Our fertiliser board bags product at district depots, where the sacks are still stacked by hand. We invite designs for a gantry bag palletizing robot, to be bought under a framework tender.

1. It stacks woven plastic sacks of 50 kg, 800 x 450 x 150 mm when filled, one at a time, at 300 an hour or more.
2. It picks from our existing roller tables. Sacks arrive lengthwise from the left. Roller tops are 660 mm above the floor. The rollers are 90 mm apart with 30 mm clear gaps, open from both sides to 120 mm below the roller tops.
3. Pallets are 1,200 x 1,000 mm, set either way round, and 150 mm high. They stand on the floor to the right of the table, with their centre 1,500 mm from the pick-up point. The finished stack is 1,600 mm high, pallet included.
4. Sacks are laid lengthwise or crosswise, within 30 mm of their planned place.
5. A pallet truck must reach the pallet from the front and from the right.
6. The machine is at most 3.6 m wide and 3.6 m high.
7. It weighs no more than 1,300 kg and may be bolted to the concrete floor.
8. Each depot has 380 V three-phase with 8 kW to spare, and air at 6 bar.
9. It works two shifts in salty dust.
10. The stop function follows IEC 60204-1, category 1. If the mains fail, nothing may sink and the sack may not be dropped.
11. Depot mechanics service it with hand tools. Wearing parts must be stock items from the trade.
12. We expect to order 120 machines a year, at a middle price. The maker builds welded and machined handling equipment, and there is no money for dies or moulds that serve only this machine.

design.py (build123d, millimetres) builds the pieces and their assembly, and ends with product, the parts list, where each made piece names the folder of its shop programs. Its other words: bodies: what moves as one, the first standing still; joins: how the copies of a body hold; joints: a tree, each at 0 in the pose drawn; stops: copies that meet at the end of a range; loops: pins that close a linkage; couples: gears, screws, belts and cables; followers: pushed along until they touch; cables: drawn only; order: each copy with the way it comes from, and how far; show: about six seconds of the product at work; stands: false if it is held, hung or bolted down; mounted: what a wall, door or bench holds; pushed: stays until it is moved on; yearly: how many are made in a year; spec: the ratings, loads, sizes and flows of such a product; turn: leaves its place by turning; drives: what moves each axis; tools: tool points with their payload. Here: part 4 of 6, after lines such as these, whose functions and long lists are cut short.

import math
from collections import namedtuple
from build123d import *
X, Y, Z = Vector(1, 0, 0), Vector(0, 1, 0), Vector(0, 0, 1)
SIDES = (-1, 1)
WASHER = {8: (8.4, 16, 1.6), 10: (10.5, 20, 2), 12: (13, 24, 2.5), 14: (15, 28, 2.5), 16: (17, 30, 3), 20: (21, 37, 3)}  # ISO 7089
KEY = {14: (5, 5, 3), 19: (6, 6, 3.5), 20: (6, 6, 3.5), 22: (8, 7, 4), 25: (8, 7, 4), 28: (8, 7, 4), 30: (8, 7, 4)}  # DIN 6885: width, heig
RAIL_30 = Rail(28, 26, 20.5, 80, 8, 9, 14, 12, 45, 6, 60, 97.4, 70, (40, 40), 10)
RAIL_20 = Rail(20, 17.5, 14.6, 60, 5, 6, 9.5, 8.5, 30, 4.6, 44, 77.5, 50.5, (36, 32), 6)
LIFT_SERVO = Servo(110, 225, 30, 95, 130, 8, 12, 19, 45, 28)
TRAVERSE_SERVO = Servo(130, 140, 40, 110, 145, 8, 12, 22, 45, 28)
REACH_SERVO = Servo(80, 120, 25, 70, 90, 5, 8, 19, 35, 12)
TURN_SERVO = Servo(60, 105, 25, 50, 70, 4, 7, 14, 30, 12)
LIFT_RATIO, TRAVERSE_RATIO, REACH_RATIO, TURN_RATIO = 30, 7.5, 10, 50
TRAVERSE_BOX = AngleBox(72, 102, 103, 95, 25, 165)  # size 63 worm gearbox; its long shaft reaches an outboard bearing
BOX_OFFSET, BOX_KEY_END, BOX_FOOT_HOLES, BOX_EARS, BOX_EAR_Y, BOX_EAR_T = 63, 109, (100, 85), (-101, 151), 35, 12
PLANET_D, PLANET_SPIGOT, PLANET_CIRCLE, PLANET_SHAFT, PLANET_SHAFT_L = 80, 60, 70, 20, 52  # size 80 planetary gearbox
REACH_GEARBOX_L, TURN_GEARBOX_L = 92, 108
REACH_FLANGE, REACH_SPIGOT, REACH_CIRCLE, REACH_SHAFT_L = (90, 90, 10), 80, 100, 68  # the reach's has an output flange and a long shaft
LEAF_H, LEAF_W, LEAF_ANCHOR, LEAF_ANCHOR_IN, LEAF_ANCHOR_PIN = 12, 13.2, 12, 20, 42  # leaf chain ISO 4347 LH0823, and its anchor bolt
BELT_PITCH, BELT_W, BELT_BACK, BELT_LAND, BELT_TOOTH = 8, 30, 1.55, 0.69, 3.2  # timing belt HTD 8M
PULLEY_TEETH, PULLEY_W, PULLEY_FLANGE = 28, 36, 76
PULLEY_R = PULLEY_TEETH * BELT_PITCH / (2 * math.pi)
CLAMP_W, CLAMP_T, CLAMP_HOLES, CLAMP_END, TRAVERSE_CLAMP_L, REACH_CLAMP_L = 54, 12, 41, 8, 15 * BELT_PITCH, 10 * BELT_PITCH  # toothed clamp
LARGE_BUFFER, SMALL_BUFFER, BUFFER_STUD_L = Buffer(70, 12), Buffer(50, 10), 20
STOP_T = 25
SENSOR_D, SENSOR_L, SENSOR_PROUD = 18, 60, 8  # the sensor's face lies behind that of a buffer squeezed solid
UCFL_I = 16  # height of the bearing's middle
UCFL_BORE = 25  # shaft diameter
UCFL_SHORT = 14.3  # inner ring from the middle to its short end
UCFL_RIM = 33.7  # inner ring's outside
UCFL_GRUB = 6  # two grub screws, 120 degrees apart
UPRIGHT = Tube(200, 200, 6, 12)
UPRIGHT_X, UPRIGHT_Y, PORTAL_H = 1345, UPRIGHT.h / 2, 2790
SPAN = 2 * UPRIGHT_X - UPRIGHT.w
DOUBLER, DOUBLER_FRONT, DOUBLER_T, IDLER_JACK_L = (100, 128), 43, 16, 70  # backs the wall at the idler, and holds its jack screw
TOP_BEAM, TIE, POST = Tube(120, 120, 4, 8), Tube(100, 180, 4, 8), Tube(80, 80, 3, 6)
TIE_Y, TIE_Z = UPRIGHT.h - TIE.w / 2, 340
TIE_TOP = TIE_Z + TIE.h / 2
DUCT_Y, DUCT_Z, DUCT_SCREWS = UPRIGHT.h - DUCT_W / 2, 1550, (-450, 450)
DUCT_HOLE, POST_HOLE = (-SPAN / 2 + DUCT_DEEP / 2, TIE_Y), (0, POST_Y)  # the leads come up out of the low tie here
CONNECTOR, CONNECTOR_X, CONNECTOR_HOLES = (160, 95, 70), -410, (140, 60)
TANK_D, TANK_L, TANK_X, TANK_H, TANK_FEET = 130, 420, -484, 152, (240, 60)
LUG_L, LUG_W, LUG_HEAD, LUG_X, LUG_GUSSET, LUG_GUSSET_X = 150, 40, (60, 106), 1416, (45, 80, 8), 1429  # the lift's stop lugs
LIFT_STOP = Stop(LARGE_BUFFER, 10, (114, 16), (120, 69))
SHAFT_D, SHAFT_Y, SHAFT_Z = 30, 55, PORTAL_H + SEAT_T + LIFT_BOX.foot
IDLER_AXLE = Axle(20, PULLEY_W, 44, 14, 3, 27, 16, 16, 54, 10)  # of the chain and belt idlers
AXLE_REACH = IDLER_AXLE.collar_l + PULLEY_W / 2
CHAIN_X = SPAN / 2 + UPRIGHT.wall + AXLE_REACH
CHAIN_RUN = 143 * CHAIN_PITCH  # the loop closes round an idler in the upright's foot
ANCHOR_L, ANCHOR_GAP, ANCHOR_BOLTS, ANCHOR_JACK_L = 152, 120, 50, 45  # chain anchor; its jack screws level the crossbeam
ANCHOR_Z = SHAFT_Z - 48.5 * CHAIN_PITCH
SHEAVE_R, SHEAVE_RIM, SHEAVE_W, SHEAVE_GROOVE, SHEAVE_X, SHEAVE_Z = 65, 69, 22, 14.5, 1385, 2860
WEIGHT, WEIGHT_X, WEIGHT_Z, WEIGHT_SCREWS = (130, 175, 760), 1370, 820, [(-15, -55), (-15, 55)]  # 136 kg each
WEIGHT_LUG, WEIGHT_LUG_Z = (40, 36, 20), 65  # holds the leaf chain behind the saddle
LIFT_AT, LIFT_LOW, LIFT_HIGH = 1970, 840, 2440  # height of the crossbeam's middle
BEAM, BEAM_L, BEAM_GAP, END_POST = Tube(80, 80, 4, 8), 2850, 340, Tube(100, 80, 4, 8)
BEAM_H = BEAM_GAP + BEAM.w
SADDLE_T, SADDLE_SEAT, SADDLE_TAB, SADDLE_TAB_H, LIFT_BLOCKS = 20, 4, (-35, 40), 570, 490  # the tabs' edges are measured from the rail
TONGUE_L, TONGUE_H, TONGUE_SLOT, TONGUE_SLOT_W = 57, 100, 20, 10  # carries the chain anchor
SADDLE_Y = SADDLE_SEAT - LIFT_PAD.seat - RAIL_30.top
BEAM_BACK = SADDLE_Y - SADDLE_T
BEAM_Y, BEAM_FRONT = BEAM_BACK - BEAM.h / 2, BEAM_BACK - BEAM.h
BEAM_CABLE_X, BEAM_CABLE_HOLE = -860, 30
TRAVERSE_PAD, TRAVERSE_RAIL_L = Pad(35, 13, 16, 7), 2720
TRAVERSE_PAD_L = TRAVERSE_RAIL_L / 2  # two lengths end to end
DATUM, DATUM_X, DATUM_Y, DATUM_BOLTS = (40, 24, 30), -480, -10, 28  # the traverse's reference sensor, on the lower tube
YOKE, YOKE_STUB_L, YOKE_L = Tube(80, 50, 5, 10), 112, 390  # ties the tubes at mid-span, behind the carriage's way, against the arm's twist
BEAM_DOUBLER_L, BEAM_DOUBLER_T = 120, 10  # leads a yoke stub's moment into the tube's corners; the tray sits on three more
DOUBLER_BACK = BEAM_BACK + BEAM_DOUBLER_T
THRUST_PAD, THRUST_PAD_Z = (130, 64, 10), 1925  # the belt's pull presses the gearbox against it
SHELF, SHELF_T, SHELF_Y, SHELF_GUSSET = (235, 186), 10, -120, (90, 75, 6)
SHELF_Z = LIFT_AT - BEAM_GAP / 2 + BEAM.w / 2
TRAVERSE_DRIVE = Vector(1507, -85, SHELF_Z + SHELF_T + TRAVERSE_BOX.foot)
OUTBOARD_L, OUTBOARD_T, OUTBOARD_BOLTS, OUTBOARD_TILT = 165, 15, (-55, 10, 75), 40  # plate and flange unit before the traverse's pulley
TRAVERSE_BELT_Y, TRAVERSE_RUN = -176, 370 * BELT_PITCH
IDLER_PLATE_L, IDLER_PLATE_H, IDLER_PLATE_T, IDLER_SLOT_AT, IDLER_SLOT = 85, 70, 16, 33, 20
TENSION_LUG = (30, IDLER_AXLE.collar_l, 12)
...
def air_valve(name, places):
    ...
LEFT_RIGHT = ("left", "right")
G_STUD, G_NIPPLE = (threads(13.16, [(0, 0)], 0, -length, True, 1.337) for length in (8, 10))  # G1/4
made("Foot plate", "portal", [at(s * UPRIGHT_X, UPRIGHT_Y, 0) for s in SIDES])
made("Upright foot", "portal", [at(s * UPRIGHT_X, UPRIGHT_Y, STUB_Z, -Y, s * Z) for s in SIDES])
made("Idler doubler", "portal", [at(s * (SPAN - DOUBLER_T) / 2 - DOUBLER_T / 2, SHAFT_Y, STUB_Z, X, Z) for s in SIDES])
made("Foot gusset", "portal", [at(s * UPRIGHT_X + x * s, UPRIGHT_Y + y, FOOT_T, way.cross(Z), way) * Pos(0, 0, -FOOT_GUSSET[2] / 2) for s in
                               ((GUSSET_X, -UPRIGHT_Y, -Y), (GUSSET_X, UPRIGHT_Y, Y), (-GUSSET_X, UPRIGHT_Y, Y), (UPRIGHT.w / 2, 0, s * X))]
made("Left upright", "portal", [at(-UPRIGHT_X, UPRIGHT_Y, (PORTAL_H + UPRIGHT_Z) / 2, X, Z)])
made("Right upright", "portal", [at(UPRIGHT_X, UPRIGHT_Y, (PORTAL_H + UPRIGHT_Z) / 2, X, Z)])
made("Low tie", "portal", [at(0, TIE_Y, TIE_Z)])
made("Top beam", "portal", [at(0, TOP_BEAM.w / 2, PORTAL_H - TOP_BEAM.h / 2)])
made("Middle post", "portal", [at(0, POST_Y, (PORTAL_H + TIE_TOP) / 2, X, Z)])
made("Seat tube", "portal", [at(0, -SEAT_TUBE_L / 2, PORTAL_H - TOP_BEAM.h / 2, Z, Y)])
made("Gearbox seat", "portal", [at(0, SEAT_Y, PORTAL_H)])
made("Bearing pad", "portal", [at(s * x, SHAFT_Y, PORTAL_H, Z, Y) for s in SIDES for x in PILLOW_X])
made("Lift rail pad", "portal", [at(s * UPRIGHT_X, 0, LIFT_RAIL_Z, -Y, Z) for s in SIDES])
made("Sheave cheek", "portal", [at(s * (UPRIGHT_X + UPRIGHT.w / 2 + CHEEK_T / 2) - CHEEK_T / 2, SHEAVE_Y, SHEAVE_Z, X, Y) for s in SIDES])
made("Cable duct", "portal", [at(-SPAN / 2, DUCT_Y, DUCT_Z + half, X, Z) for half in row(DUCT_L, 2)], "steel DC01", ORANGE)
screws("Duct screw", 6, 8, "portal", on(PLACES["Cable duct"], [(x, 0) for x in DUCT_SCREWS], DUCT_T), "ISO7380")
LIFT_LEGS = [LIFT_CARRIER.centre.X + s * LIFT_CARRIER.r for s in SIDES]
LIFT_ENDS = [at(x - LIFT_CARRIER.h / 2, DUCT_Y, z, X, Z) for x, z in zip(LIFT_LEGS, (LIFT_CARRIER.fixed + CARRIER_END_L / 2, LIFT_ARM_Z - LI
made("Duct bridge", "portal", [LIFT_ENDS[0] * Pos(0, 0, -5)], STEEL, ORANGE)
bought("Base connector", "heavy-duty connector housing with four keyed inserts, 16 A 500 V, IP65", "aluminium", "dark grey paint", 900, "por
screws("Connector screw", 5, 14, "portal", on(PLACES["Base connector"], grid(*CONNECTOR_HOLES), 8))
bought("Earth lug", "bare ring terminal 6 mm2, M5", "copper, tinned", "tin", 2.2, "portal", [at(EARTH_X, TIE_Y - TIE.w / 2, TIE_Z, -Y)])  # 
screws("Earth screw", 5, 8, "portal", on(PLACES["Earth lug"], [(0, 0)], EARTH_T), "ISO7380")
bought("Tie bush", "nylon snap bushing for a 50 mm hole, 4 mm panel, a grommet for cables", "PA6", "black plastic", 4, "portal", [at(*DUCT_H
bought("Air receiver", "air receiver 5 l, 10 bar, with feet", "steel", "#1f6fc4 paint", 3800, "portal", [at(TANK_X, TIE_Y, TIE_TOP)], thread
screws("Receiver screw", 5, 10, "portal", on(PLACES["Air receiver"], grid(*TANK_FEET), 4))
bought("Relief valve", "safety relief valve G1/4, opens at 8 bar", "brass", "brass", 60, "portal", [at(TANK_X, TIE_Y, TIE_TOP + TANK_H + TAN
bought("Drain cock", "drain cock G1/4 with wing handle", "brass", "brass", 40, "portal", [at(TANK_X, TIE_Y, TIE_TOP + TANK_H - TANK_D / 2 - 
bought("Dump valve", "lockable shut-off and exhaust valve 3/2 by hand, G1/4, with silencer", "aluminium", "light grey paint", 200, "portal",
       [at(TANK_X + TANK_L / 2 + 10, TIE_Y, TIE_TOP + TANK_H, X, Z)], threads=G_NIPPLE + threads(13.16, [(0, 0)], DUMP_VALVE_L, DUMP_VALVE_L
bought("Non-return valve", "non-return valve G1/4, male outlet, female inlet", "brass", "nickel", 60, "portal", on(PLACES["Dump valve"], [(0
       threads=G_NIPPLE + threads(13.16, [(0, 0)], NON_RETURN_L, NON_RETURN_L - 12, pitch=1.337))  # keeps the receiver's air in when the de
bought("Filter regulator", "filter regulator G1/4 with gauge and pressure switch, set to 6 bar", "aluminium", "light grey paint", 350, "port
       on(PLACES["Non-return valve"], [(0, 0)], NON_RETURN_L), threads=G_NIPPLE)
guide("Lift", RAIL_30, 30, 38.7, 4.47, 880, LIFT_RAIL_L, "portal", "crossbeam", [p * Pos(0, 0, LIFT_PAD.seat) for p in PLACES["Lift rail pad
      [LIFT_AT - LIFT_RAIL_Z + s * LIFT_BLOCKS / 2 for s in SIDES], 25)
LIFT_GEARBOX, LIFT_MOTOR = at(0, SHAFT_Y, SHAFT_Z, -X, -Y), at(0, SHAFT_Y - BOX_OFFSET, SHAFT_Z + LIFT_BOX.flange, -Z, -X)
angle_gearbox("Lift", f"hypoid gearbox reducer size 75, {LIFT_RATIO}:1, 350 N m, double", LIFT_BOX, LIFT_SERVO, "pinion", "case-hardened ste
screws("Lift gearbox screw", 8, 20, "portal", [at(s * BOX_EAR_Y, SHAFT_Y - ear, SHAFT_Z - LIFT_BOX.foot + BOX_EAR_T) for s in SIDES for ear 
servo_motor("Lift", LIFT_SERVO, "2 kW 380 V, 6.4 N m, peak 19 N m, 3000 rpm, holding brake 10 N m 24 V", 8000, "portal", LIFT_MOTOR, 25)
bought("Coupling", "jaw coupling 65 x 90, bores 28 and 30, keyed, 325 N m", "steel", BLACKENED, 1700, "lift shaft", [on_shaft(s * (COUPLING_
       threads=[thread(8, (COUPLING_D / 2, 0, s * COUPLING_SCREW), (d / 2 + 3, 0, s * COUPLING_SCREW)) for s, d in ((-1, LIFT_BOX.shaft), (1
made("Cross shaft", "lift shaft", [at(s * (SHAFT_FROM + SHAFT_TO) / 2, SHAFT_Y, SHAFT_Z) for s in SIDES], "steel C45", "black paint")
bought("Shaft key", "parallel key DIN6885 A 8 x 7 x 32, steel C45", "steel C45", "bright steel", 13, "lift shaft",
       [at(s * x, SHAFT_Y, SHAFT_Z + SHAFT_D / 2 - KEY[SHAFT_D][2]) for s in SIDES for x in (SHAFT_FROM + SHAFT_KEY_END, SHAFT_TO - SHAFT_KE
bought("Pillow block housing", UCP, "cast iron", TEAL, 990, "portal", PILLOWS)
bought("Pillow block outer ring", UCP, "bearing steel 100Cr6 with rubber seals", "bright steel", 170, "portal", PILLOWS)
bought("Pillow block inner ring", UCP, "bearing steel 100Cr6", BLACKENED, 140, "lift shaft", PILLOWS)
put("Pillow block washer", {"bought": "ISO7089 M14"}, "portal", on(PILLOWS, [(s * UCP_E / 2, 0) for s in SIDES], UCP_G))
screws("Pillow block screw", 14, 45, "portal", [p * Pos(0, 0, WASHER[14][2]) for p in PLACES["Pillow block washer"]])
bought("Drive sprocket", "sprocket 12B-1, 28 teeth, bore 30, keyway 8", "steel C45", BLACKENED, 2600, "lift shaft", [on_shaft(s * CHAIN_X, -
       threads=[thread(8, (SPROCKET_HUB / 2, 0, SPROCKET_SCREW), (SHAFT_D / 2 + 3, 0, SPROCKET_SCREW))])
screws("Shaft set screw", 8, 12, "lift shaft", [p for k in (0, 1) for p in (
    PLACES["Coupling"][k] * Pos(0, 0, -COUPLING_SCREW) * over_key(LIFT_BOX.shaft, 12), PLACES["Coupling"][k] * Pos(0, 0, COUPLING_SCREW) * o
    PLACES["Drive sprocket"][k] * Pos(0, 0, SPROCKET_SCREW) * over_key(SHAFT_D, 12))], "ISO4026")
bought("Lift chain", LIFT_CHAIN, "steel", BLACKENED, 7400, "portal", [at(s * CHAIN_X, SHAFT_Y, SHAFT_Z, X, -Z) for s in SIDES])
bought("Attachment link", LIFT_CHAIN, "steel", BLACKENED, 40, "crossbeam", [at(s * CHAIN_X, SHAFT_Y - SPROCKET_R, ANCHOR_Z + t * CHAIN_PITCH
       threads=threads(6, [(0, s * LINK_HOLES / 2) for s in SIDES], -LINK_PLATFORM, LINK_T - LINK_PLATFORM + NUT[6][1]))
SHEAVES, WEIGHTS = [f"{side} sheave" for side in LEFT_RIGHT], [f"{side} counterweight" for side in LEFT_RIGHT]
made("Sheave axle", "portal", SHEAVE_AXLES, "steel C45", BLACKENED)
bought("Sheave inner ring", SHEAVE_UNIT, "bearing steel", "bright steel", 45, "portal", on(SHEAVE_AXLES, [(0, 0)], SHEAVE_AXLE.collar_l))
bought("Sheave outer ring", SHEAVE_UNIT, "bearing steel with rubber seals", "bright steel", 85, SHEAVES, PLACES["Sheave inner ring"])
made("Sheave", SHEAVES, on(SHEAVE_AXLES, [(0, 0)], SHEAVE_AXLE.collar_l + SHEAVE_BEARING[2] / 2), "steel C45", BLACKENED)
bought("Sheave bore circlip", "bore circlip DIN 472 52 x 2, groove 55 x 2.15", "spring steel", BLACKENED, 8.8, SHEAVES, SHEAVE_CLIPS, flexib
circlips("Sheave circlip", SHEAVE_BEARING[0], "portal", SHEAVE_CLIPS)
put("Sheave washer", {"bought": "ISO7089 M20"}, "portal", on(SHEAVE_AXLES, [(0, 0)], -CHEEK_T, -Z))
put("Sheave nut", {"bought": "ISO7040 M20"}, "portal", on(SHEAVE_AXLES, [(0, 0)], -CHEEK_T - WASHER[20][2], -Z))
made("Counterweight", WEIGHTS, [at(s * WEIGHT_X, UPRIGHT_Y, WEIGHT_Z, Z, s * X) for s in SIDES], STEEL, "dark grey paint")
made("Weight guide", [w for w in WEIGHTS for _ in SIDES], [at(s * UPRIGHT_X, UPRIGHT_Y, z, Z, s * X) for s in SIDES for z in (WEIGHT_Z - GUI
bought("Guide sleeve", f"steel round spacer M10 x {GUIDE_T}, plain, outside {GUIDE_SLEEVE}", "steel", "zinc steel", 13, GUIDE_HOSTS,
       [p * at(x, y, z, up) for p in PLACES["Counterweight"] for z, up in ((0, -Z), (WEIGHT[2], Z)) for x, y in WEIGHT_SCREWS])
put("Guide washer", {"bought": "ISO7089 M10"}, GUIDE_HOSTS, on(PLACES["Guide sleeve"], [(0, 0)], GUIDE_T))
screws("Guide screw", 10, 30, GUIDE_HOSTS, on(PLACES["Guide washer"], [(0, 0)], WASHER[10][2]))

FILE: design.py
made("Weight lug", "crossbeam", [at(s * SHEAVE_X, SADDLE_Y, LIFT_AT + WEIGHT_LUG_Z) for s in SIDES])
LEAF_ENDS = on(PLACES["Counterweight"], [(SHEAVE_X - WEIGHT_X, 0)], WEIGHT[2]) + on(PLACES["Weight lug"], [(0, WEIGHT_LUG_HOLE)], WEIGHT_LUG[2])
bought("Leaf anchor", "anchor bolt M12 for leaf chain LH0823, with pin and split pins, 22 kN", "alloy steel 42CrMo4", "zinc steel", 100, WEIGHTS + ["crossbeam"] * 2, LEAF_ENDS,
       threads=threads(LEAF_ANCHOR, [(0, 0)], LEAF_ANCHOR_PIN - 20, -LEAF_ANCHOR_IN, True))
put("Leaf anchor nut", {"bought": "ISO4032 M12"}, WEIGHTS + ["crossbeam"] * 2, LEAF_ENDS)

# ---- Crossbeam
SADDLES = [at(s * UPRIGHT_X, SADDLE_Y, LIFT_AT, -Y) for s in SIDES]
made("Left saddle", "crossbeam", SADDLES[:1])
made("Right saddle", "crossbeam", SADDLES[1:])


def on_saddles(points, z):
    return [p * Pos(s * x, y, z) for p, s in zip(SADDLES, SIDES) for x, y in points]


screws("Saddle screw", 8, 25, "crossbeam", on_saddles(SADDLE_BLOCK_BOLTS, SADDLE_T))
made("Chain anchor", "crossbeam", [at(s * CHAIN_X, SADDLE_Y, ANCHOR_Z, Y, Z) for s in SIDES], "steel C45", BLACKENED)
screws("Link screw", 6, 12, "crossbeam", on(PLACES["Chain anchor"], ANCHOR_LINK_BOLTS, ANCHOR_SINK, -Z))
put("Anchor washer", {"bought": "ISO7089 M8"}, "crossbeam", [p * at(x, 0, -SADDLE_T, -Z) for p in PLACES["Chain anchor"] for x in row(ANCHOR_BOLTS, 2)])
screws("Anchor screw", 8, 30, "crossbeam", on(PLACES["Anchor washer"], [(0, 0)], WASHER[8][2]))
screws("Anchor jack screw", 8, ANCHOR_JACK_L, "crossbeam", [at(s * CHAIN_X, SADDLE_Y - SADDLE_T / 2, LIFT_AT + TONGUE_Z + t * (TONGUE_H / 2 + ANCHOR_JACK_L), t * Z) for s in SIDES for t in SIDES],
       "ISO4017", lock=False)
put("Anchor jack nut", {"bought": "ISO4032 M8"}, "crossbeam", [p * at(t * ANCHOR_L / 2, 0, -SADDLE_T / 2, t * X) for p in PLACES["Chain anchor"] for t in SIDES])
made("Beam tube", "crossbeam", [at(0, BEAM_Y, LIFT_AT + s * BEAM_GAP / 2, -Y) for s in SIDES])
made("End post", "crossbeam", [at(s * (BEAM_L - END_POST.w) / 2, BEAM_Y, LIFT_AT, -Y, Z) for s in SIDES])
YOKE_Z = LIFT_AT - BEAM_H / 2 + YOKE_L / 2
TRAY_FEET = [TRAY_FROM + TRAY_L + x for x in row(TRAY_L - BEAM_DOUBLER_L / 2, 3)]
made("Beam doubler", "crossbeam", [at(0, BEAM_BACK, LIFT_AT + s * BEAM_GAP / 2, Y) for s in SIDES] + [at(x, BEAM_BACK, LIFT_AT - BEAM_GAP / 2, Y) for x in TRAY_FEET])
made("Yoke stub", "crossbeam", [at(0, DOUBLER_BACK + YOKE_STUB_L / 2, YOKE_Z + s * (YOKE_L - YOKE.h) / 2, Z, Y) for s in SIDES])
made("Yoke spine", "crossbeam", [at(0, DOUBLER_BACK + YOKE_STUB_L + YOKE.h / 2, YOKE_Z, Y, Z)])
made("Thrust pad", "crossbeam", [at(BEAM_L / 2, BEAM_Y, THRUST_PAD_Z, X, Z)])
PAD_LINES = [at(0, BEAM_FRONT, LIFT_AT + s * BEAM_GAP / 2, -Y) for s in SIDES]
made("Traverse rail pad", "crossbeam", on(PAD_LINES, [(x, 0) for x in row(TRAVERSE_PAD_L, 2)]))
guide("Traverse", RAIL_30, 30, 38.7, 4.47, 880, TRAVERSE_RAIL_L, "crossbeam", "arm", on(PAD_LINES, [(0, 0)], TRAVERSE_PAD.seat), [TRAVERSE_AT + s * TRAVERSE_BLOCKS / 2 for s in SIDES], 25)
bought("Reference sensor", "inductive proximity sensor, block form, 15 mm, PNP, 24 V, IP67", "PBT", "black plastic", 70, "crossbeam", [at(DATUM_X, BEAM_Y + DATUM_Y, SHELF_Z)])
screws("Reference sensor screw", 4, 35, "crossbeam", on(PLACES["Reference sensor"], [(x, 0) for x in row(DATUM_BOLTS, 2)], DATUM[2]))
TUBE_ENDS = [at(s * BEAM_L / 2, BEAM_Y, LIFT_AT + t * BEAM_GAP / 2, s * X) for s, t in ((-1, -1), (-1, 1), (1, 1))]
bought("Tube plug", "ribbed plug for square tube 80 x 80 x 4", "LDPE", "black plastic", 40, "crossbeam", TUBE_ENDS[:2])
bought("Cable bush", "nylon snap bushing for a 30 mm hole, 4 mm panel, a grommet for cables", "PA6", "black plastic", 2, "crossbeam", [at(BEAM_CABLE_X, BEAM_BACK, LIFT_AT + BEAM_GAP / 2, -Y)], flexible=True)
bought("Cable plug", "ribbed plug for square tube 80 x 80 x 4, with cable entry 24", "LDPE", "black plastic", 40, "crossbeam", TUBE_ENDS[2:])
made("Drive shelf", "crossbeam", [at(SHELF_X, SHELF_Y, SHELF_Z)])
made("Shelf gusset", "crossbeam", [at(BEAM_L / 2, y, SHELF_Z, Y) for y in (BEAM_FRONT, BEAM_BACK - SHELF_GUSSET[2])])
made("Traverse tray", "crossbeam", [at(x, TRAVERSE_CARRIER.centre.Y, TRAY_Z) for x in (TRAY_X, TRAY_X + TRAY_L)], "steel DC01")
made("Lift chain arm", "crossbeam", [at(LIFT_LEGS[1] - LIFT_CARRIER.h / 2 - LIFT_ARM_T, BEAM_BACK, LIFT_ARM_Z, X)])
TRAVERSE_GEARBOX, TRAVERSE_MOTOR = at(*TRAVERSE_DRIVE, -Y), at(*(TRAVERSE_DRIVE + Vector(BOX_OFFSET, 0, TRAVERSE_BOX.flange)), -Z, X)
angle_gearbox("Traverse", f"worm gearbox reducer size 63, {TRAVERSE_RATIO}:1, long single", TRAVERSE_BOX, TRAVERSE_SERVO, "worm", "bronze on a steel shaft", (3600, 1100, 2500), "crossbeam",
              TRAVERSE_GEARBOX, TRAVERSE_MOTOR, [thread(8, (x, -TRAVERSE_BOX.foot, z), (x, 18 - TRAVERSE_BOX.foot, z)) for x, z in grid(*BOX_FOOT_HOLES)])
screws("Traverse gearbox screw", 8, 25, "crossbeam", [at(x, y, SHELF_Z, -Z) for x, y in grid(*BOX_FOOT_HOLES, TRAVERSE_DRIVE.X, TRAVERSE_DRIVE.Y)])
made("Outboard plate", "crossbeam", [at(TRAVERSE_DRIVE.X, OUTBOARD_Y + OUTBOARD_T / 2, TRAVERSE_DRIVE.Z, -Y)], ALU, BRIGHT)
screws("Outboard plate screw", 8, 25, "crossbeam", [at(x, y, SHELF_Z, -Z) for x, y in OUTBOARD_SCREWS])
OUTBOARD_UNIT, GRUB_L, GRUB_WALL = PLACES["Outboard plate"][0] * Pos(0, 0, OUTBOARD_T) * Rot(0, 0, OUTBOARD_TILT), 6, (UCFL_RIM - UCFL_BORE) / 2
flange_unit("Outboard bearing", "crossbeam", "traverse shaft", [OUTBOARD_UNIT], threads=[thread(UCFL_GRUB, side.position, (side * Pos(0, 0, -GRUB_WALL)).position) for side in UCFL_GRUBS])
screws("Outboard grub screw", UCFL_GRUB, GRUB_L, "traverse shaft", on([OUTBOARD_UNIT * Pos(0, 0, UCFL_I - UCFL_SHORT) * side for side in UCFL_GRUBS], [(0, 0)], GRUB_L - GRUB_WALL), "ISO4026")
servo_motor("Traverse", TRAVERSE_SERVO, "1.5 kW 380 V, 7.2 N m, peak 21 N m, 2000 rpm", 6700, "crossbeam", TRAVERSE_MOTOR, 25)

# ---- Carriage and arm
CARRIAGE = at(TRAVERSE_AT, CARRIAGE_BACK, LIFT_AT, -Y)
made("Carriage plate", "arm", [CARRIAGE])
screws("Carriage screw", 8, 20, "arm", on([CARRIAGE], CARRIAGE_BLOCK_BOLTS, CARRIAGE_T))
TRAVERSE_RUNS = [TRAVERSE_CARRIER.centre.Z + s * TRAVERSE_CARRIER.r for s in SIDES]
made("Traverse chain arm", "arm", [at(TRAVERSE_AT, CARRIAGE_BACK, TRAVERSE_RUNS[1] + TRAVERSE_CARRIER.h / 2, Z, Y)])
made("Belt block", "arm", [at(TRAVERSE_AT, TRAVERSE_BELT_Y, BELT_BLOCK_Z)], ALU, BRIGHT)
screws("Belt block screw", 8, 25, "arm", on([CARRIAGE], CARRIAGE_BELT_BOLTS, CARRIAGE_T))
BELLY, ROOF = Vector(0, -math.cos(BELLY_SLOPE), math.sin(BELLY_SLOPE)), Vector(0, -math.cos(ROOF_SLOPE), -math.sin(ROOF_SLOPE))
made("Left arm side", "arm", [at(TRAVERSE_AT - ARM_W / 2, ARM_ROOT, ROOT_Z[0], X, -BELLY)])
made("Right arm side", "arm", [at(TRAVERSE_AT + ARM_W / 2, ARM_ROOT, ROOT_Z[0], -X, BELLY)])
made("Rail bearer", "arm", [at(TRAVERSE_AT + s * BEARER_X, ARM_ROOT - BEARER_L / 2, BEARER_Z, Z, Y) for s in SIDES])
made("Nose tie", "arm", [at(TRAVERSE_AT, NOSE_TIE_Y, BEARER_Z)])
made("Reach rail pad", "arm", [at(TRAVERSE_AT + s * BEARER_X, REACH_RAIL_Y, REACH_RAIL_Z - REACH_PAD.seat, Z, Y) for s in SIDES])
guide("Reach", RAIL_20, 20, 17.8, 2.21, 300, REACH_RAIL_L, "arm", "slide", [p * Pos(0, 0, REACH_PAD.seat) for p in PLACES["Reach rail pad"]],
      [REACH_AT - REACH_RAIL_Y + s * REACH_BLOCKS / 2 for s in SIDES], 16)
made("Reach tray", "arm", [at(TRAVERSE_AT - ARM_INSIDE, ARM_TRAY_Y, ARM_TRAY_Z, Z, -Y)], "steel DC01", "black paint")
screws("Tray screw", 3, 6, "arm", [at(TRAVERSE_AT - ARM_W / 2, ARM_TRAY_Y - x, ARM_TRAY_Z + ARM_TRAY_SCREW_H, -X) for x in ARM_TRAY_SCREWS], "ISO7380")
COVER = at(*(Vector(TRAVERSE_AT, ARM_ROOT, ROOT_Z[1]) + ROOF * COVER_MID), ROOF.cross(-X), ROOF) * Pos(0, 0, -COVER_T - COVER_LIFT)
made("Arm cover", "arm", [COVER], "steel DC01")
NOSE = at(TRAVERSE_AT, NOSE_Y, TIP_Z[0], Y, Z)
made("Arm nose", "arm", [NOSE], "steel DC01")
made("Nose roof", "arm", [at(TRAVERSE_AT, NOSE_Y, TIP_Z[0] + NOSE_H - COVER_T)], "steel DC01")
screws("Cover screw", 4, 6, "arm", [at(TRAVERSE_AT + s * (ARM_W / 2 + COVER_T), ARM_ROOT - forward, z, s * X) for s in SIDES for forward, z in SIDE_SCREWS], "ISO7380")
bought("Cover handle", "bow handle 130 x 60, rod 8, tapped M4", "steel", "grey paint", 90, "arm", [COVER * at(HANDLE_AT - COVER_MID, 0, 0, -Z, Y)],
       threads=threads(4, [(s * HANDLE_W / 2, 0) for s in SIDES], 0, 12))

screws("Handle screw", 4, 10, "arm", on([COVER], [(HANDLE_AT - COVER_MID, s * HANDLE_W / 2) for s in SIDES], COVER_T))
FORK = at(TRAVERSE_AT + DRIVE_FORK_X, REACH_DRIVE_Y, REACH_DRIVE_Z, X)
REACH_GEARBOX = FORK * Rot(0, 0, 90)
REACH_MOTOR = REACH_GEARBOX * Pos(0, 0, -REACH_GEARBOX_L)
made("Drive fork", "arm", [FORK], ALU, BRIGHT)
screws("Fork screw", 8, 25, "arm", on([CARRIAGE], CARRIAGE_FORK_BOLTS, 0, -Z))
FORK_UNIT = "deep groove ball bearing 6204-2RS, 20 x 47 x 14, sealed on both sides"
bought("Fork bearing outer ring", FORK_UNIT, "bearing steel with rubber seals", "bright steel", 70, "arm", on([FORK], [(0, 0)], FORK_OUTER))
bought("Fork bearing inner ring", FORK_UNIT, "bearing steel", "bright steel", 36, "reach shaft", PLACES["Fork bearing outer ring"])
planetary_gearbox("Reach", REACH_SERVO, REACH_RATIO, REACH_GEARBOX_L, threads(6, circle(REACH_CIRCLE, 4, 45), 0, -REACH_FLANGE[2]), 2500, "arm", "reach shaft", REACH_GEARBOX, REACH_MOTOR)
screws("Reach gearbox screw", 6, 20, "arm", on([FORK], circle(REACH_CIRCLE, 4, 45), FORK_CHEEK))
servo_motor("Reach", REACH_SERVO, "1 kW 220 V, 3.2 N m, peak 9.5 N m, 3000 rpm", 2900, "arm", REACH_MOTOR, 16)
bought("Distribution box", "potted sensor and actuator distribution box, 6 x M12, 24 V, IP67", "PBT", "black plastic", 220, "arm", [at(TRAVERSE_AT, ARM_ROOT, JUNCTION_Z, -Y)],
       threads=[thread(SOCKET_D, port.position, port.position + Y * SOCKET_L, True, 1) for port in JUNCTION_PORTS])
screws("Distribution box screw", 4, 35, "arm", on([CARRIAGE], CARRIAGE_JUNCTION_BOLTS, CARRIAGE_T + JUNCTION[2]))
bought("Lead plug", "keyed straight plug M12, moulded on its lead, IP67", "TPU", "black plastic", 15, "arm", [PLACES["Distribution box"][0] * port for port in JUNCTION_PORTS],
       threads=threads(SOCKET_D, [(0, 0)], 0, SOCKET_L, pitch=1))

# ---- Slide and turning unit
SLIDE = at(TRAVERSE_AT, REACH_AT, SLIDE_Z)
HOUSING = at(TRAVERSE_AT, REACH_AT, HOUSING_Z, -Z)
RING, FLANGE = at(TRAVERSE_AT, REACH_AT, RING_Z), at(TRAVERSE_AT, REACH_AT, FLANGE_Z)
made("Slide plate", "slide", [SLIDE], ALU, BRIGHT)
screws("Slide screw", 5, 14, "slide", on([SLIDE], SLIDE_BLOCK_BOLTS, SLIDE_T - SLIDE_SINK))
made("Slide hanger", "slide", [at(TRAVERSE_AT + s * HANGER_X - HANGER_T / 2, REACH_AT, SLIDE_Z - HANGER_H / 2, X, Z) for s in SIDES], ALU, BRIGHT)
screws("Hanger screw", 8, 25, "slide", on([SLIDE], HANGER_HOLES, SLIDE_T - 8.5))
made("Slide bumper", "slide", on([SLIDE], [(BUMPER_X, y) for y in row(SLIDE_L - BUMPER[1], 2)]), ALU, BRIGHT)
screws("Bumper screw", 8, 25, "slide", on([SLIDE], SLIDE_BUMPER_BOLTS, SLIDE_T - 8.5))
made("Bearing housing", "slide", [HOUSING], ALU, BRIGHT)
screws("Housing screw", 8, 45, "slide", on([HOUSING], HANGER_HOLES))
made("Reach chain bracket", "slide", [SLIDE * at(0, REACH_CHAIN_Y, SLIDE_T, Z, -Y)], "steel DC01", "black paint")
screws("Bracket screw", 5, 14, "slide", on([SLIDE], SLIDE_CHAIN_BOLTS, SLIDE_T + REACH_BRACKET_T))
TURN_GEARBOX = at(TRAVERSE_AT, REACH_AT, HOUSING_Z + HOUSING_T, -Z)
TURN_MOTOR = TURN_GEARBOX * Pos(0, 0, -TURN_GEARBOX_L) * Rot(0, 0, -90)
planetary_gearbox("Turn", TURN_SERVO, TURN_RATIO, TURN_GEARBOX_L, threads(6, circle(PLANET_CIRCLE, 4, 45), 0, -12), 2600, "slide", "gripper", TURN_GEARBOX, TURN_MOTOR)
screws("Turn gearbox screw", 6, 25, "slide", on([HOUSING], circle(PLANET_CIRCLE, 4, 45), -HOUSING_RECESS[1]))
servo_motor("Turn", TURN_SERVO, "400 W 220 V, 1.27 N m, peak 3.8 N m, 3000 rpm", 1200, "slide", TURN_MOTOR, 16)
CROSSED = "bolted crossed roller bearing 55 x 120 x 15, static 29.5 kN, sealed on both sides"
bought("Turn bearing outer ring", CROSSED, "bearing steel", "ground steel", 600, "slide", [RING])
bought("Turn bearing inner ring", CROSSED, "bearing steel", "ground steel", 400, "gripper", [RING], threads=threads(5, circle(RING_INNER_CIRCLE, 8, 22.5), 0, RING_T))
screws("Turn bearing screw", 5, 20, "slide", on([RING], circle(RING_OUTER_CIRCLE, 8, 22.5), 5.4, -Z))
made("Tool flange", "gripper", [FLANGE], "steel C45", "zinc steel")
screws("Flange screw", 5, 30, "gripper", on([FLANGE], circle(RING_INNER_CIRCLE, 8, 22.5), FLANGE_RECESS + FLANGE_SINK, -Z))
made("Drag ring", "drag ring", on([FLANGE], [(0, 0)], FLANGE_T + DRAG_PLAY / 2), STEEL, "zinc steel")
screws("Drag peg", 8, 16, "gripper", on([FLANGE], [(0, -PEG_R)], FLANGE_T))
put("Stop pin", {"bought": "ISO2338 {}x{}".format(*STOP_PIN)}, "slide", on([RING], STOP_PINS, -DRAG_T))

# ---- Belts and idlers: two idlers for the lift chains, one for each belt
TRAVERSE_IDLER_X, REACH_IDLER_Y = TRAVERSE_DRIVE.X - TRAVERSE_RUN, REACH_DRIVE_Y - REACH_RUN
IDLER_AXLES = [at(s * (CHAIN_X - AXLE_REACH), SHAFT_Y, SHAFT_Z - CHAIN_RUN, s * X, Z) for s in SIDES] + [
    at(TRAVERSE_IDLER_X, TRAVERSE_BELT_Y + AXLE_REACH, TRAVERSE_DRIVE.Z, -Y), at(TRAVERSE_AT + REACH_BELT_X - AXLE_REACH, REACH_IDLER_Y, REACH_DRIVE_Z, X)]
IDLER_HOSTS, IDLER_WALLS = ["portal", "portal", "crossbeam", "arm"], [UPRIGHT.wall + DOUBLER_T] * 2 + [IDLER_PLATE_T] * 2
IDLER_WHEELS = on(IDLER_AXLES, [(0, 0)], AXLE_REACH)
made("Idler axle", IDLER_HOSTS, IDLER_AXLES, "steel C45", BLACKENED)
circlips("Idler circlip", IDLER_AXLE.d, IDLER_HOSTS, on(IDLER_WHEELS, [(0, 0)], PULLEY_W / 2))
put("Idler washer", {"bought": "ISO7089 M16"}, IDLER_HOSTS, [p * at(0, 0, -wall, -Z) for p, wall in zip(IDLER_AXLES, IDLER_WALLS)])
put("Idler nut", {"bought": "ISO7040 M16"}, IDLER_HOSTS, on(PLACES["Idler washer"], [(0, 0)], WASHER[16][2]))
screws("Idler jack screw", 8, IDLER_JACK_L, "portal", [at(s * (SPAN - DOUBLER_T) / 2, SHAFT_Y, SHAFT_Z - CHAIN_RUN + IDLER_AXLE.stud / 2 + IDLER_JACK_L) for s in SIDES], "ISO4017", lock=False)
put("Idler jack nut", {"bought": "ISO4032 M8"}, "portal", [p * at(DOUBLER[0] / 2, 0, DOUBLER_T / 2, X) for p in PLACES["Idler doubler"]])
CHAIN_IDLER, BELT_IDLER = "idler sprocket 12B-1, 28 teeth, on sealed ball bearings, bore 20", "idler timing pulley HTD 8M, 28 teeth, 30 mm belt, on sealed ball bearings, bore 20"
bought("Idler sprocket", CHAIN_IDLER, "steel C45", BLACKENED, 2100, [f"{side} idler" for side in LEFT_RIGHT], IDLER_WHEELS[:2])
bought("Idler sprocket inner ring", CHAIN_IDLER, "bearing steel", "bright steel", 80, "portal", IDLER_WHEELS[:2])
bought("Idler pulley", BELT_IDLER, "aluminium", BRIGHT, 380, ["traverse idler", "reach idler"], IDLER_WHEELS[2:])
bought("Idler pulley inner ring", BELT_IDLER, "bearing steel", "bright steel", 80, IDLER_HOSTS[2:], IDLER_WHEELS[2:])
IDLER_PLATES = [at(-BEAM_L / 2, TRAVERSE_BELT_Y + AXLE_REACH, TRAVERSE_DRIVE.Z, Y, -X),
                at(TRAVERSE_AT + REACH_BELT_X - AXLE_REACH, REACH_IDLER_Y + IDLER_SLOT_AT, REACH_DRIVE_Z, -X, -Y)]
made("Traverse idler plate", "crossbeam", IDLER_PLATES[:1])
made("Reach idler plate", "arm", IDLER_PLATES[1:])
made("Tension lug", IDLER_HOSTS[2:], [p * at(IDLER_PLATE_L - TENSION_LUG[2], 0, -IDLER_AXLE.collar_l / 2, X) for p in IDLER_PLATES])
screws("Tension screw", 6, 60, IDLER_HOSTS[2:], on(PLACES["Tension lug"], [(0, 0)], TENSION_LUG[2]), "ISO4017", lock=False)
put("Tension nut", {"bought": "ISO4032 M6"}, IDLER_HOSTS[2:], on(PLACES["Tension lug"], [(0, 0)], 0, -Z))  # locks the screw once the belt is tight
PULLEYS = [at(TRAVERSE_DRIVE.X, TRAVERSE_BELT_Y, TRAVERSE_DRIVE.Z, -Y, Z), at(TRAVERSE_AT + REACH_BELT_X, REACH_DRIVE_Y, REACH_DRIVE_Z, X, Z)]
for axis, bore, place in zip(("Traverse", "Reach"), (TRAVERSE_BOX.shaft, PLANET_SHAFT), PULLEYS):
    bought(f"{axis} pulley", f"timing pulley HTD 8M, 28 teeth, 30 mm belt, bore {bore}, keyway", "aluminium", BRIGHT, 330, f"{axis.lower()} shaft", [place],
           threads=[thread(6, (PULLEY_R - BELT_LAND, 0, 0), (bore / 2 + 3, 0, 0))])
screws("Pulley set screw", 6, 10, ["traverse shaft", "reach shaft"], [p * over_key(d, 10) for p, d in zip(PULLEYS, (TRAVERSE_BOX.shaft, PLANET_SHAFT))], "ISO4026")
for axis, run, body, place, way in (("Traverse", TRAVERSE_RUN, "crossbeam", PULLEYS[0], Y), ("Reach", REACH_RUN, "arm", PULLEYS[1], Y)):
    bought(f"{axis} belt", f"timing belt HTD 8M, 8 mm pitch, 30 wide, polyurethane with steel cords, {2 * run + PULLEY_TEETH * BELT_PITCH} long", "rubber", "#d8d8d2 plastic",
           round(0.2 * (2 * run + PULLEY_TEETH * BELT_PITCH)), body, [place * at(0, 0, 0, Z, way)], flexible=True)
BELT_BED = BELT_BACK + BELT_LAND
for axis, length, body, seat in (("Traverse", TRAVERSE_CLAMP_L, "arm", at(TRAVERSE_AT, TRAVERSE_BELT_Y, BELT_BLOCK_Z)), ("Reach", REACH_CLAMP_L, "slide", SLIDE * at(REACH_BELT_X, 0, SLIDE_T, Z, Y))):
    bought(f"{axis} belt clamp", f"toothed clamping plate for HTD 8M belt, 30 wide, {length // BELT_PITCH} teeth", "aluminium", BRIGHT, round(1.55 * length), body,
           on([seat], [(x, 0) for x in row(length, 2)], BELT_BED))
    screws(f"{axis} clamp screw", 5, 25, body, on(PLACES[f"{axis} belt clamp"], clamp_holes(length), CLAMP_T))

# ---- Buffers and limit sensors: lift (left low, left high, right low, right high), traverse, reach
End = namedtuple("End", "stop face facing along across")  # a stop's working face: a point on its edge, the way it looks, and the plate's x and y


def stand_off(stop):
    return stop.overtravel + stop.buffer.d


def plate_at(end):
    up = end.along.cross(end.across)
    return at(*(end.face - end.facing * STOP_T * (up.dot(end.facing) > 0)), up, end.along)


def on_stop(end, point, behind=0):
    return at(*(end.face + end.along * point[0] + end.across * point[1] - end.facing * behind), end.facing)


LIFT_ENDS_AT = [End(LIFT_STOP, Vector(s * LUG_X, 0, z + t * (BEAM_H / 2 + stand_off(LIFT_STOP))), -t * Z, -Y, -s * X) for s in SIDES for t, z in zip(SIDES, (LIFT_LOW, LIFT_HIGH))]
TRAVERSE_ENDS_AT = [End(TRAVERSE_STOP, Vector(TRAVERSE_AT + s * (BEAM_L / 2 - END_POST.w - TRAVERSE_END - stand_off(TRAVERSE_STOP)), CARRIAGE_BACK, LIFT_AT + CARRIAGE_STOP_Z), s * X, Y, Z) for s in SIDES]
REACH_ENDS_AT = [End(REACH_STOP, Vector(TRAVERSE_AT - ARM_INSIDE, y + s * (SLIDE_L / 2 + stand_off(REACH_STOP)), BEARER_Z + BEARER.h / 2 + REACH_STOP_H), -s * Y, X, Z)
                 for s, y in zip(SIDES, (REACH_OUT, REACH_IN))]
made("Stop lug", "portal", map(plate_at, LIFT_ENDS_AT))
made("Stop gusset", "portal", [at(math.copysign(LUG_GUSSET_X, end.face.X), 0, end.face.Z, end.along.cross(end.facing), end.along) * Pos(0, 0, -LUG_GUSSET[2] / 2) for end in LIFT_ENDS_AT])
made("Carriage stop", "arm", map(plate_at, TRAVERSE_ENDS_AT))
made("Reach stop", "arm", map(plate_at, REACH_ENDS_AT))
for name, size, joules, grams, bodies, ends in (("Large buffer", LARGE_BUFFER, 270, 220, ["portal"] * 4 + ["arm"] * 2, LIFT_ENDS_AT + TRAVERSE_ENDS_AT), ("Small buffer", SMALL_BUFFER, 100, 90, "arm", REACH_ENDS_AT)):
    bought(name, f"cellular polyurethane buffer {size.d} x {size.d}, stud M{size.stud}, {joules} J", "rubber", "black rubber", grams, bodies, [on_stop(end, end.stop.buffer_at) for end in ends],
           threads=threads(size.stud, [(0, 0)], 0, -BUFFER_STUD_L, True))
bought("Limit sensor", "photoelectric sensor M18 with background suppression, 10 to 100 mm, teach-in, PNP normally closed, 24 V", "brass", "nickel", 70, ["portal"] * 2 + ["arm"] * 4,
       [on_stop(end, end.stop.sensor_at, STOP_T) for end in LIFT_ENDS_AT[:2] + TRAVERSE_ENDS_AT + REACH_ENDS_AT], threads=threads(SENSOR_D, [(0, 0)], 0, SENSOR_OUT, True, 1))

# ---- Motor plugs
bought("Large plug", "keyed elbow plug M28 for servo motor, 20 A", "aluminium", "black paint", 110, ["portal"] * 2 + ["crossbeam"] * 2,
       plugs(LIFT_SERVO, LIFT_MOTOR, Z) + plugs(TRAVERSE_SERVO, TRAVERSE_MOTOR, -Y), threads=threads(LIFT_SERVO.socket, [(0, 0)], 0, LIFT_SERVO.socket / 2, pitch=1))
bought("Small plug", "keyed elbow plug M12 for servo motor, 16 A", "PA6", "black plastic", 20, ["arm"] * 2 + ["slide"] * 2,
       plugs(REACH_SERVO, REACH_MOTOR, -Y) + plugs(TURN_SERVO, TURN_MOTOR, Y), threads=threads(REACH_SERVO.socket, [(0, 0)], 0, REACH_SERVO.socket / 2, pitch=1))

CARRIERS = {
    "Lift": (LIFT_CARRIER, ("portal", "crossbeam"), LIFT_ENDS, -Z, Y),
    "Traverse": (TRAVERSE_CARRIER, ("crossbeam", "arm"), [at(TRAVERSE_CARRIER.fixed - CARRIER_END_L / 2, TRAVERSE_CARRIER.centre.Y, TRAVERSE_RUNS[0] - TRAVERSE_CARRIER.h / 2),
                                                          at(TRAVERSE_AT, TRAVERSE_CARRIER.centre.Y, TRAVERSE_RUNS[1] + TRAVERSE_CARRIER.h / 2, -Z)], X, Y),
    "Reach": (REACH_CARRIER, ("arm", "slide"), [at(REACH_CARRIER.centre.X + s * (REACH_CARRIER.r + REACH_CARRIER.h / 2), y, REACH_CARRIER.centre.Z, -s * X, Y)
                                                for s, y in zip(SIDES, (REACH_CARRIER.fixed + CARRIER_END_L / 2, REACH_AT + REACH_CHAIN_Y))], -Y, Z)}

for axis, (carrier, hosts, ends, bulge, across) in CARRIERS.items():
    unit = f"cable chain {carrier.h} x {carrier.w}, bend radius {carrier.r}, with end brackets"
    bought(f"{axis} cable chain bend", unit, "PA6", "black plastic", round(carrier.r * carrier.w / 30), f"{axis.lower()} cable chain", [at(*carrier.centre, across, bulge)])
    bought(f"{axis} cable chain end", unit, "PA6", "black plastic", round(carrier.w / 3), hosts, ends)
    screws(f"{axis} cable chain screw", carrier.screw, 8, each(hosts, 2), on(ends, [(0, y) for y in carrier_bolts(carrier)], CARRIER_FOOT), "ISO7380")
put("Cable chain nut", {"bought": "ISO4032 M4"}, "crossbeam", on(PLACES["Traverse cable chain screw"][:2], [(0, 0)], -CARRIER_FOOT - TRAY_T, -Z))

# ---- Gripper: the front half is the rear half turned about the upright axis
GRIPPER = at(TRAVERSE_AT, REACH_AT, FLANGE_Z - GRIPPER_T)
HALVES = [at(TRAVERSE_AT, REACH_AT, JAW_Z, Z, s * X) for s in SIDES]
JAWS, CYLINDERS, RODS = ([f"{side} {what}" for side in ("front", "rear")] for what in ("jaw", "cylinder", "rod"))


def both(*places):
    return [half * place for half in HALVES for place in places]


made("Gripper plate", "gripper", [GRIPPER], ALU, BRIGHT)
made("Gripper spigot", "gripper", on([GRIPPER], [(0, 0)], GRIPPER_T), ALU, BRIGHT)
put("Flange dowel", {"bought": f"ISO2338 {FLANGE_PIN}x{DOWEL_L}"}, "gripper", on([GRIPPER], [FLANGE_PIN_AT]))
screws("Gripper screw", 10, 30, "gripper", on([GRIPPER], circle(FLANGE_CIRCLE, 6), 0, -Z))
made("Gripper end", "gripper", both(at(END_X - END_T / 2, 0, 0, X)), ALU, BRIGHT)
screws("End screw", 8, 30, "gripper", on([GRIPPER], GRIPPER_END_BOLTS, GRIPPER_T))
UNITS = both(*[at(s * GRIPPER_W / 2, JAW_Y, 0, s * X) for s in SIDES])
flange_unit("Jaw bearing", "gripper", each(JAWS, 2), UNITS)
made("Jaw shaft", JAWS, both(at(0, JAW_Y, 0)), "steel C45", "zinc steel")
circlips("Jaw circlip", JAW_SHAFT_D, each(JAWS, 2), both(*[at(s * JAW_CLIP_X, JAW_Y, 0, s * X) for s in SIDES]))
bought("Jaw key", "parallel key DIN6885 A 8 x 7 x 20, steel C45", "steel C45", "bright steel", 8, each(JAWS, 3), both(*[at(x, JAW_Y, JAW_SHAFT_D / 2 - KEY[JAW_SHAFT_D][2]) for x in JAW_KEYS]))
made("Jaw arm", each(JAWS, 2), both(*[at(s * JAW_ARM_X - JAW_ARM_T / 2, JAW_Y, 0, X, Z) for s in SIDES]), ALU, BRIGHT)
made("Jaw crank", JAWS, both(at(CRANK_X - CRANK_T / 2, JAW_Y, 0, X, Z)), "steel C45", BLACKENED)
screws("Jaw set screw", 6, 10, each(JAWS, 3), both(at(-JAW_ARM_X, JAW_Y, 0, X, Z) * over_key(JAW_SHAFT_D, 10), at(CRANK_X, JAW_Y, -JAW_SHAFT_D / 2 - 10, -Z),
                                                  at(JAW_ARM_X, JAW_Y, 0, X, Z) * over_key(JAW_SHAFT_D, 10)), "ISO4026")
made("Finger bar", JAWS, both(at(0, JAW_Y + BAR_OUT, -BAR_DROP)), STAINLESS, "brushed stainless steel")
made("Finger", each(JAWS, FINGERS), both(*[at(x, JAW_Y + BAR_OUT, -COMB_ROD_DROP - FINGER_D / 2, Z, -Y) for x in row(FINGER_PITCH, FINGERS)]), STAINLESS, "brushed stainless steel")
made("Comb rod", JAWS, both(at(0, JAW_Y + BAR_OUT, -COMB_ROD_DROP)), STAINLESS, "brushed stainless steel")
screws("Bar screw", 6, 30, each(JAWS, 4), on(PLACES["Finger bar"], BAR_HOLES, -BAR[2], -Z))
made("Pivot lug", "gripper", both(at(CRANK_X - PIVOT_LUG_W / 2, PIVOT_Y, PIVOT_Z, X, Z)), ALU, BRIGHT)
screws("Lug screw", 6, 25, "gripper", on([GRIPPER], GRIPPER_LUG_BOLTS, GRIPPER_T))
bought("Pivot bush", "wrapped composite bush 12 x 14 x 15", "steel and PTFE", "bronze", 4, "gripper", both(at(CRANK_X - 7.5, PIVOT_Y, PIVOT_Z, X)))
bought("Crank bush", "wrapped composite bush 16 x 18 x 15", "steel and PTFE", "bronze", 6, JAWS, both(at(CRANK_X - 7.5, PIVOT_Y + CYLINDER_PINS, PIVOT_Z, X)))
AIR_CYLINDER = "ISO air cylinder 50 x 80, magnetic piston, 1178 N at 6 bar, with rear clevis and reed switch"
BARRELS = both(at(CRANK_X, PIVOT_Y, PIVOT_Z, Y))
bought("Jaw cylinder body", AIR_CYLINDER, "aluminium", "dark grey anodised aluminium", 1300, CYLINDERS, BARRELS,
       threads=[thread(13.16, (-CYLINDER_SIDE / 2, 0, z), (10 - CYLINDER_SIDE / 2, 0, z), pitch=1.337) for z in CYLINDER_PORTS])
bought("Jaw cylinder rod", AIR_CYLINDER, "chromed steel C45", "chrome", 570, RODS, BARRELS, threads=threads(16, [(0, 0)], ROD_SHOULDER, ROD_SHOULDER + ROD_THREAD, True, 1.5))
put("Rod nut", {"bought": "ISO4035 M16x1.5"}, RODS, on(BARRELS, [(0, 0)], ROD_SHOULDER + ROD_SETTING))
bought("Rod clevis", "rod clevis ISO 8140 M16 x 1.5", "steel", "zinc steel", 300, RODS, on(BARRELS, [(0, 0)], CYLINDER_PINS), threads=threads(16, [(0, 0)], -FORK_L, -32, pitch=1.5))
bought("Pivot pin", "clevis pin 12 x 60, grooved", "steel", "zinc steel", 60, CYLINDERS, [p * at(-CLEVIS_W / 2, 0, 0, -X) for p in BARRELS])
bought("Crank pin", "clevis pin 16 x 32, grooved", "steel", "zinc steel", 65, RODS, [p * at(-FORK_W / 2, 0, CYLINDER_PINS, -X) for p in BARRELS])
circlips("Pivot circlip", 12, CYLINDERS, on(PLACES["Pivot pin"], [(0, 0)], -CLEVIS_W - 0.15, -Z))
circlips("Crank circlip", 16, RODS, on(PLACES["Crank pin"], [(0, 0)], -FORK_W - 0.15, -Z))
bought("Flow control", "one-way flow control elbow G1/4, tube 6", "brass", "nickel", 35, each(CYLINDERS, 2),
       [p * at(-CYLINDER_SIDE / 2, 0, z, -X, way) for p in BARRELS for z, way in zip(CYLINDER_PORTS, (Z, Y))], threads=G_STUD)
air_valve("Jaw valve", both(at(GRIPPER_W / 2, 0, VALVE_Z, X)))
air_valve("Press valve", [GRIPPER * at(0, PRESS_VALVE_Y, GRIPPER_T, Z, -X)])
SUPPLY_PORTS = [p * VALVE_SUPPLY for p in PLACES["Jaw valve"] + PLACES["Press valve"]]
bought("Press regulator", "pressure regulator G1/4, male outlet, with a gauge in its locking knob, set to 3 bar", "aluminium", "light grey paint", 140, "gripper", SUPPLY_PORTS[2:],
       threads=G_STUD + threads(13.16, [(0, 0)], PRESS_REGULATOR_L, PRESS_REGULATOR_L - 10, pitch=1.337))
bought("Hose fitting", "push-in air fitting G1/4 for tube 8", "brass", "nickel", 20, ["portal", "gripper"], [at(TANK_X - TANK_L / 2 - 10, TIE_Y, TIE_TOP + TANK_H, -X), SUPPLY_PORTS[0]], threads=G_STUD)
bought("Air tee", "push-in air branch tee G1/4 for tube 8, swivelling", "brass", "nickel", 35, "gripper",
       [SUPPLY_PORTS[1], SUPPLY_PORTS[2] * Pos(0, 0, PRESS_REGULATOR_L)], threads=G_STUD)
screws("Valve screw", 4, 40, "gripper", on(PLACES["Jaw valve"], [(s * VALVE_BOLTS / 2, 0) for s in SIDES], VALVE[2]))
screws("Press valve screw", 4, 35, "gripper", on([GRIPPER], PRESS_VALVE_HOLES, GRIPPER_T + VALVE[2]))
bought("Splitter box", "sensor and actuator splitter box, 6 x M12, 24 V, IP67", "PA6", "black plastic", 150, "gripper", [GRIPPER * Pos(0, SPLITTER_Y, GRIPPER_T)])
screws("Splitter screw", 4, 30, "gripper", on([GRIPPER], SPLITTER_HOLES, GRIPPER_T + SPLITTER[2]))
PRESS = f"guided air cylinder {PRESS_BORE} x {PRESS_STROKE}, magnetic piston, 483 N at 6 bar, with throttled push-in fittings and reed switch"
bought("Press cylinder body", PRESS, "aluminium", "dark grey anodised aluminium", 1700, "gripper", [GRIPPER], threads=threads(6, grid(*PRESS_BOLTS), 0, -14))
bought("Press cylinder rod", PRESS, "chromed steel C45", "chrome", 1400, "press", [GRIPPER], threads=threads(6, grid(*PRESS_BOLTS), -PRESS_L, PRESS_HEAD_T - PRESS_L))
screws("Press screw", 6, 16, "gripper", on([GRIPPER], grid(*PRESS_BOLTS), GRIPPER_T - PRESS_SINK))
made("Sack plate", "press", [GRIPPER * at(0, 0, -PRESS_L - SACK_PLATE_T, Z, Y)], STAINLESS, "brushed stainless steel")
screws("Sack plate screw", 6, 12, "press", on([GRIPPER], grid(*PRESS_BOLTS), -PRESS_L - SACK_PLATE_T, -Z), "ISO7380")


# ======================================================================== Cables, hoses and leaf chains
CABLES = []
POWER, ENCODER, SIGNAL, AIR, LINKS = "black rubber", "#30343a rubber", "dark grey rubber", "#e6c31e plastic", "black plastic"


def xyz(v):
    return [round(c, 3) + 0.0 for c in v]


def via(body, *points, r=None):
    return [(body, Vector(p), r) for p in points]


def cable(d, finish, *stretches):
    """A lead along straight stretches; each corner is rounded with its own radius, or with 3.5 diameters."""
    corners = [corner for stretch in stretches for corner in stretch]
    ways = [(b[1] - a[1]).normalized() for a, b in zip(corners, corners[1:])]
    points = [(*corners[0][:2], ways[0])]
    for (body, p, r), before, after in zip(corners[1:], ways, ways[1:]):
        back = (r or 3.5 * d) * math.tan(math.radians(before.get_angle(after)) / 2)
        points += [(body, p - before * back, before), (body, p + after * back, after)]
    points.append((*corners[-1][:2], ways[-1]))
    kept = [b for a, b in zip([None] + points, points) if a is None or (b[1] - a[1]).dot(b[2]) > 0.5]
    CABLES.append({"d": d, "finish": finish, "through": [[body, xyz(p), xyz(way)] for body, p, way in kept]})


def lane(axis, offset):
    """The way through a cable chain, offset from its middle: in at the fixed end, round the bend, out at the moving end."""
    carrier, hosts, ends, bulge, across = CARRIERS[axis]
    mouths = [(end * Pos(0, 0, carrier.h / 2)).position + across * offset for end in ends]
    corners = [p + bulge * ((carrier.centre - p).dot(bulge) + carrier.r) for p in mouths]
    return via(hosts[0], mouths[0]) + via(f"{axis.lower()} cable chain", *corners, r=carrier.r) + via(hosts[1], mouths[1])


def tail(plug):
    """Where the lead leaves a motor's plug."""
    piece, number = plug.split("-")
    socket = (LIFT_SERVO if piece == "Large plug" else REACH_SERVO).socket
    return (PLACES[piece][int(number) - 1] * Pos(PLUG_TAIL[0] * socket, 0, PLUG_TAIL[1] * socket)).position


def sensor_tail(number):
    return (PLACES["Limit sensor"][number - 1] * Pos(0, 0, SENSOR_OUT - SENSOR_L)).position

def from_connector(column, level, hole):
    """From the base connector along the low tie and up out of one of its holes."""
    u, v = (column - 1.5) * 10.5, (level - 1) * 10.5
    way = math.copysign(1, hole[0] - CONNECTOR_X)
    x, y = hole[0] - way * v, hole[1] - way * u
    return via("portal", (CONNECTOR_X + u, TIE_Y - TIE.w / 2 - 30, TIE_Z + v), (CONNECTOR_X + u, y, TIE_Z + v), (x, y, TIE_Z + v)), x, y


def to_box(socket, y, z):
    """Back to the carriage, and down into a plug of the distribution box."""
    x = TRAVERSE_AT + JUNCTION_PORTS[JUNCTION_SOCKETS.index(socket)].position.X
    return via("arm", (x, y, z), (x, PLUG_Y, z), (x, PLUG_Y, PLUG_Z))


def side_by_side(leads):
    """The middle of each lead across a cable chain, with 1 mm between them."""
    widths = [LEADS[name] + 1 for name in leads]
    return {name: sum(widths[:k]) + widths[k] / 2 - sum(widths) / 2 for k, name in enumerate(leads)}


DUCT_LANE_X, LOOP_Z, WINDOW_Z = -SPAN / 2 + 11, LIFT_AT + BEAM_GAP / 2, LIFT_AT + CARRIAGE_WINDOW_AT[1]
PLUG_Y, PLUG_Z = ARM_ROOT - JUNCTION_LEAD_H, JUNCTION_Z + JUNCTION[1] / 2 + LEAD_PLUG_L
LEADS = {"traverse power": 9, "traverse encoder": 7, "reference": SENSOR_LEAD, "reach power": 7.5, "reach encoder": 6, "trunk": 7, "turn power": 6.5, "turn encoder": 6, "air": 8, "gripper": 6}  # diameters
RISING = list(LEADS)[:-1]
LIFT_LANES, TRAVERSE_LANES, REACH_LANES = side_by_side(RISING), side_by_side(RISING[3:]), side_by_side(("gripper", "turn encoder", "turn power", "air"))


def loop_z(name):
    return LOOP_Z + {"traverse power": 5, "traverse encoder": -5}.get(name, 0)


def to_crossbeam(name, start=None):
    """Up the duct and through the lift's cable chain."""
    y, top = DUCT_Y + LIFT_LANES[name], LIFT_CARRIER.fixed + CARRIER_END_L + 35
    if start is None:
        start, hole_x, hole_y = from_connector(*divmod(RISING.index(name), 2), DUCT_HOLE)
        start += via("portal", (hole_x, hole_y, TIE_TOP + 50), (DUCT_LANE_X, y, TIE_TOP + 160))
    return (start + via("portal", (DUCT_LANE_X, y, top), (LIFT_LEGS[0], y, top), r=(LIFT_LEGS[0] - DUCT_LANE_X) / 2)
            + lane("Lift", LIFT_LANES[name]) + via("crossbeam", (LIFT_LEGS[1], y, loop_z(name))))


def to_lower_tube(name, y, z, start=None):
    """Down behind the carriage's way, and forward over the tray."""
    down, back, over = TRAY_FROM + 55 + 9 * RISING.index(name), DUCT_Y + LIFT_LANES[name], TRAVERSE_RUNS[0] + 60
    return to_crossbeam(name, start) + via("crossbeam", (down, back, LOOP_Z), (down, back, over), (down, y, over), (down, y, z))


def to_arm(name, x, z, start=None):
    """Along the tray, through the traverse's cable chain, and under the lift's chain arm to the carriage's window."""
    y, (low, high) = TRAVERSE_CARRIER.centre.Y + TRAVERSE_LANES[name], TRAVERSE_RUNS
    return (to_lower_tube(name, y, low, start) + lane("Traverse", TRAVERSE_LANES[name])
            + via("arm", (x, y, high), (x, y - 20, high + 45), (x, BEAM_Y, high + 45), (x, CARRIAGE_BACK + 30, z)))
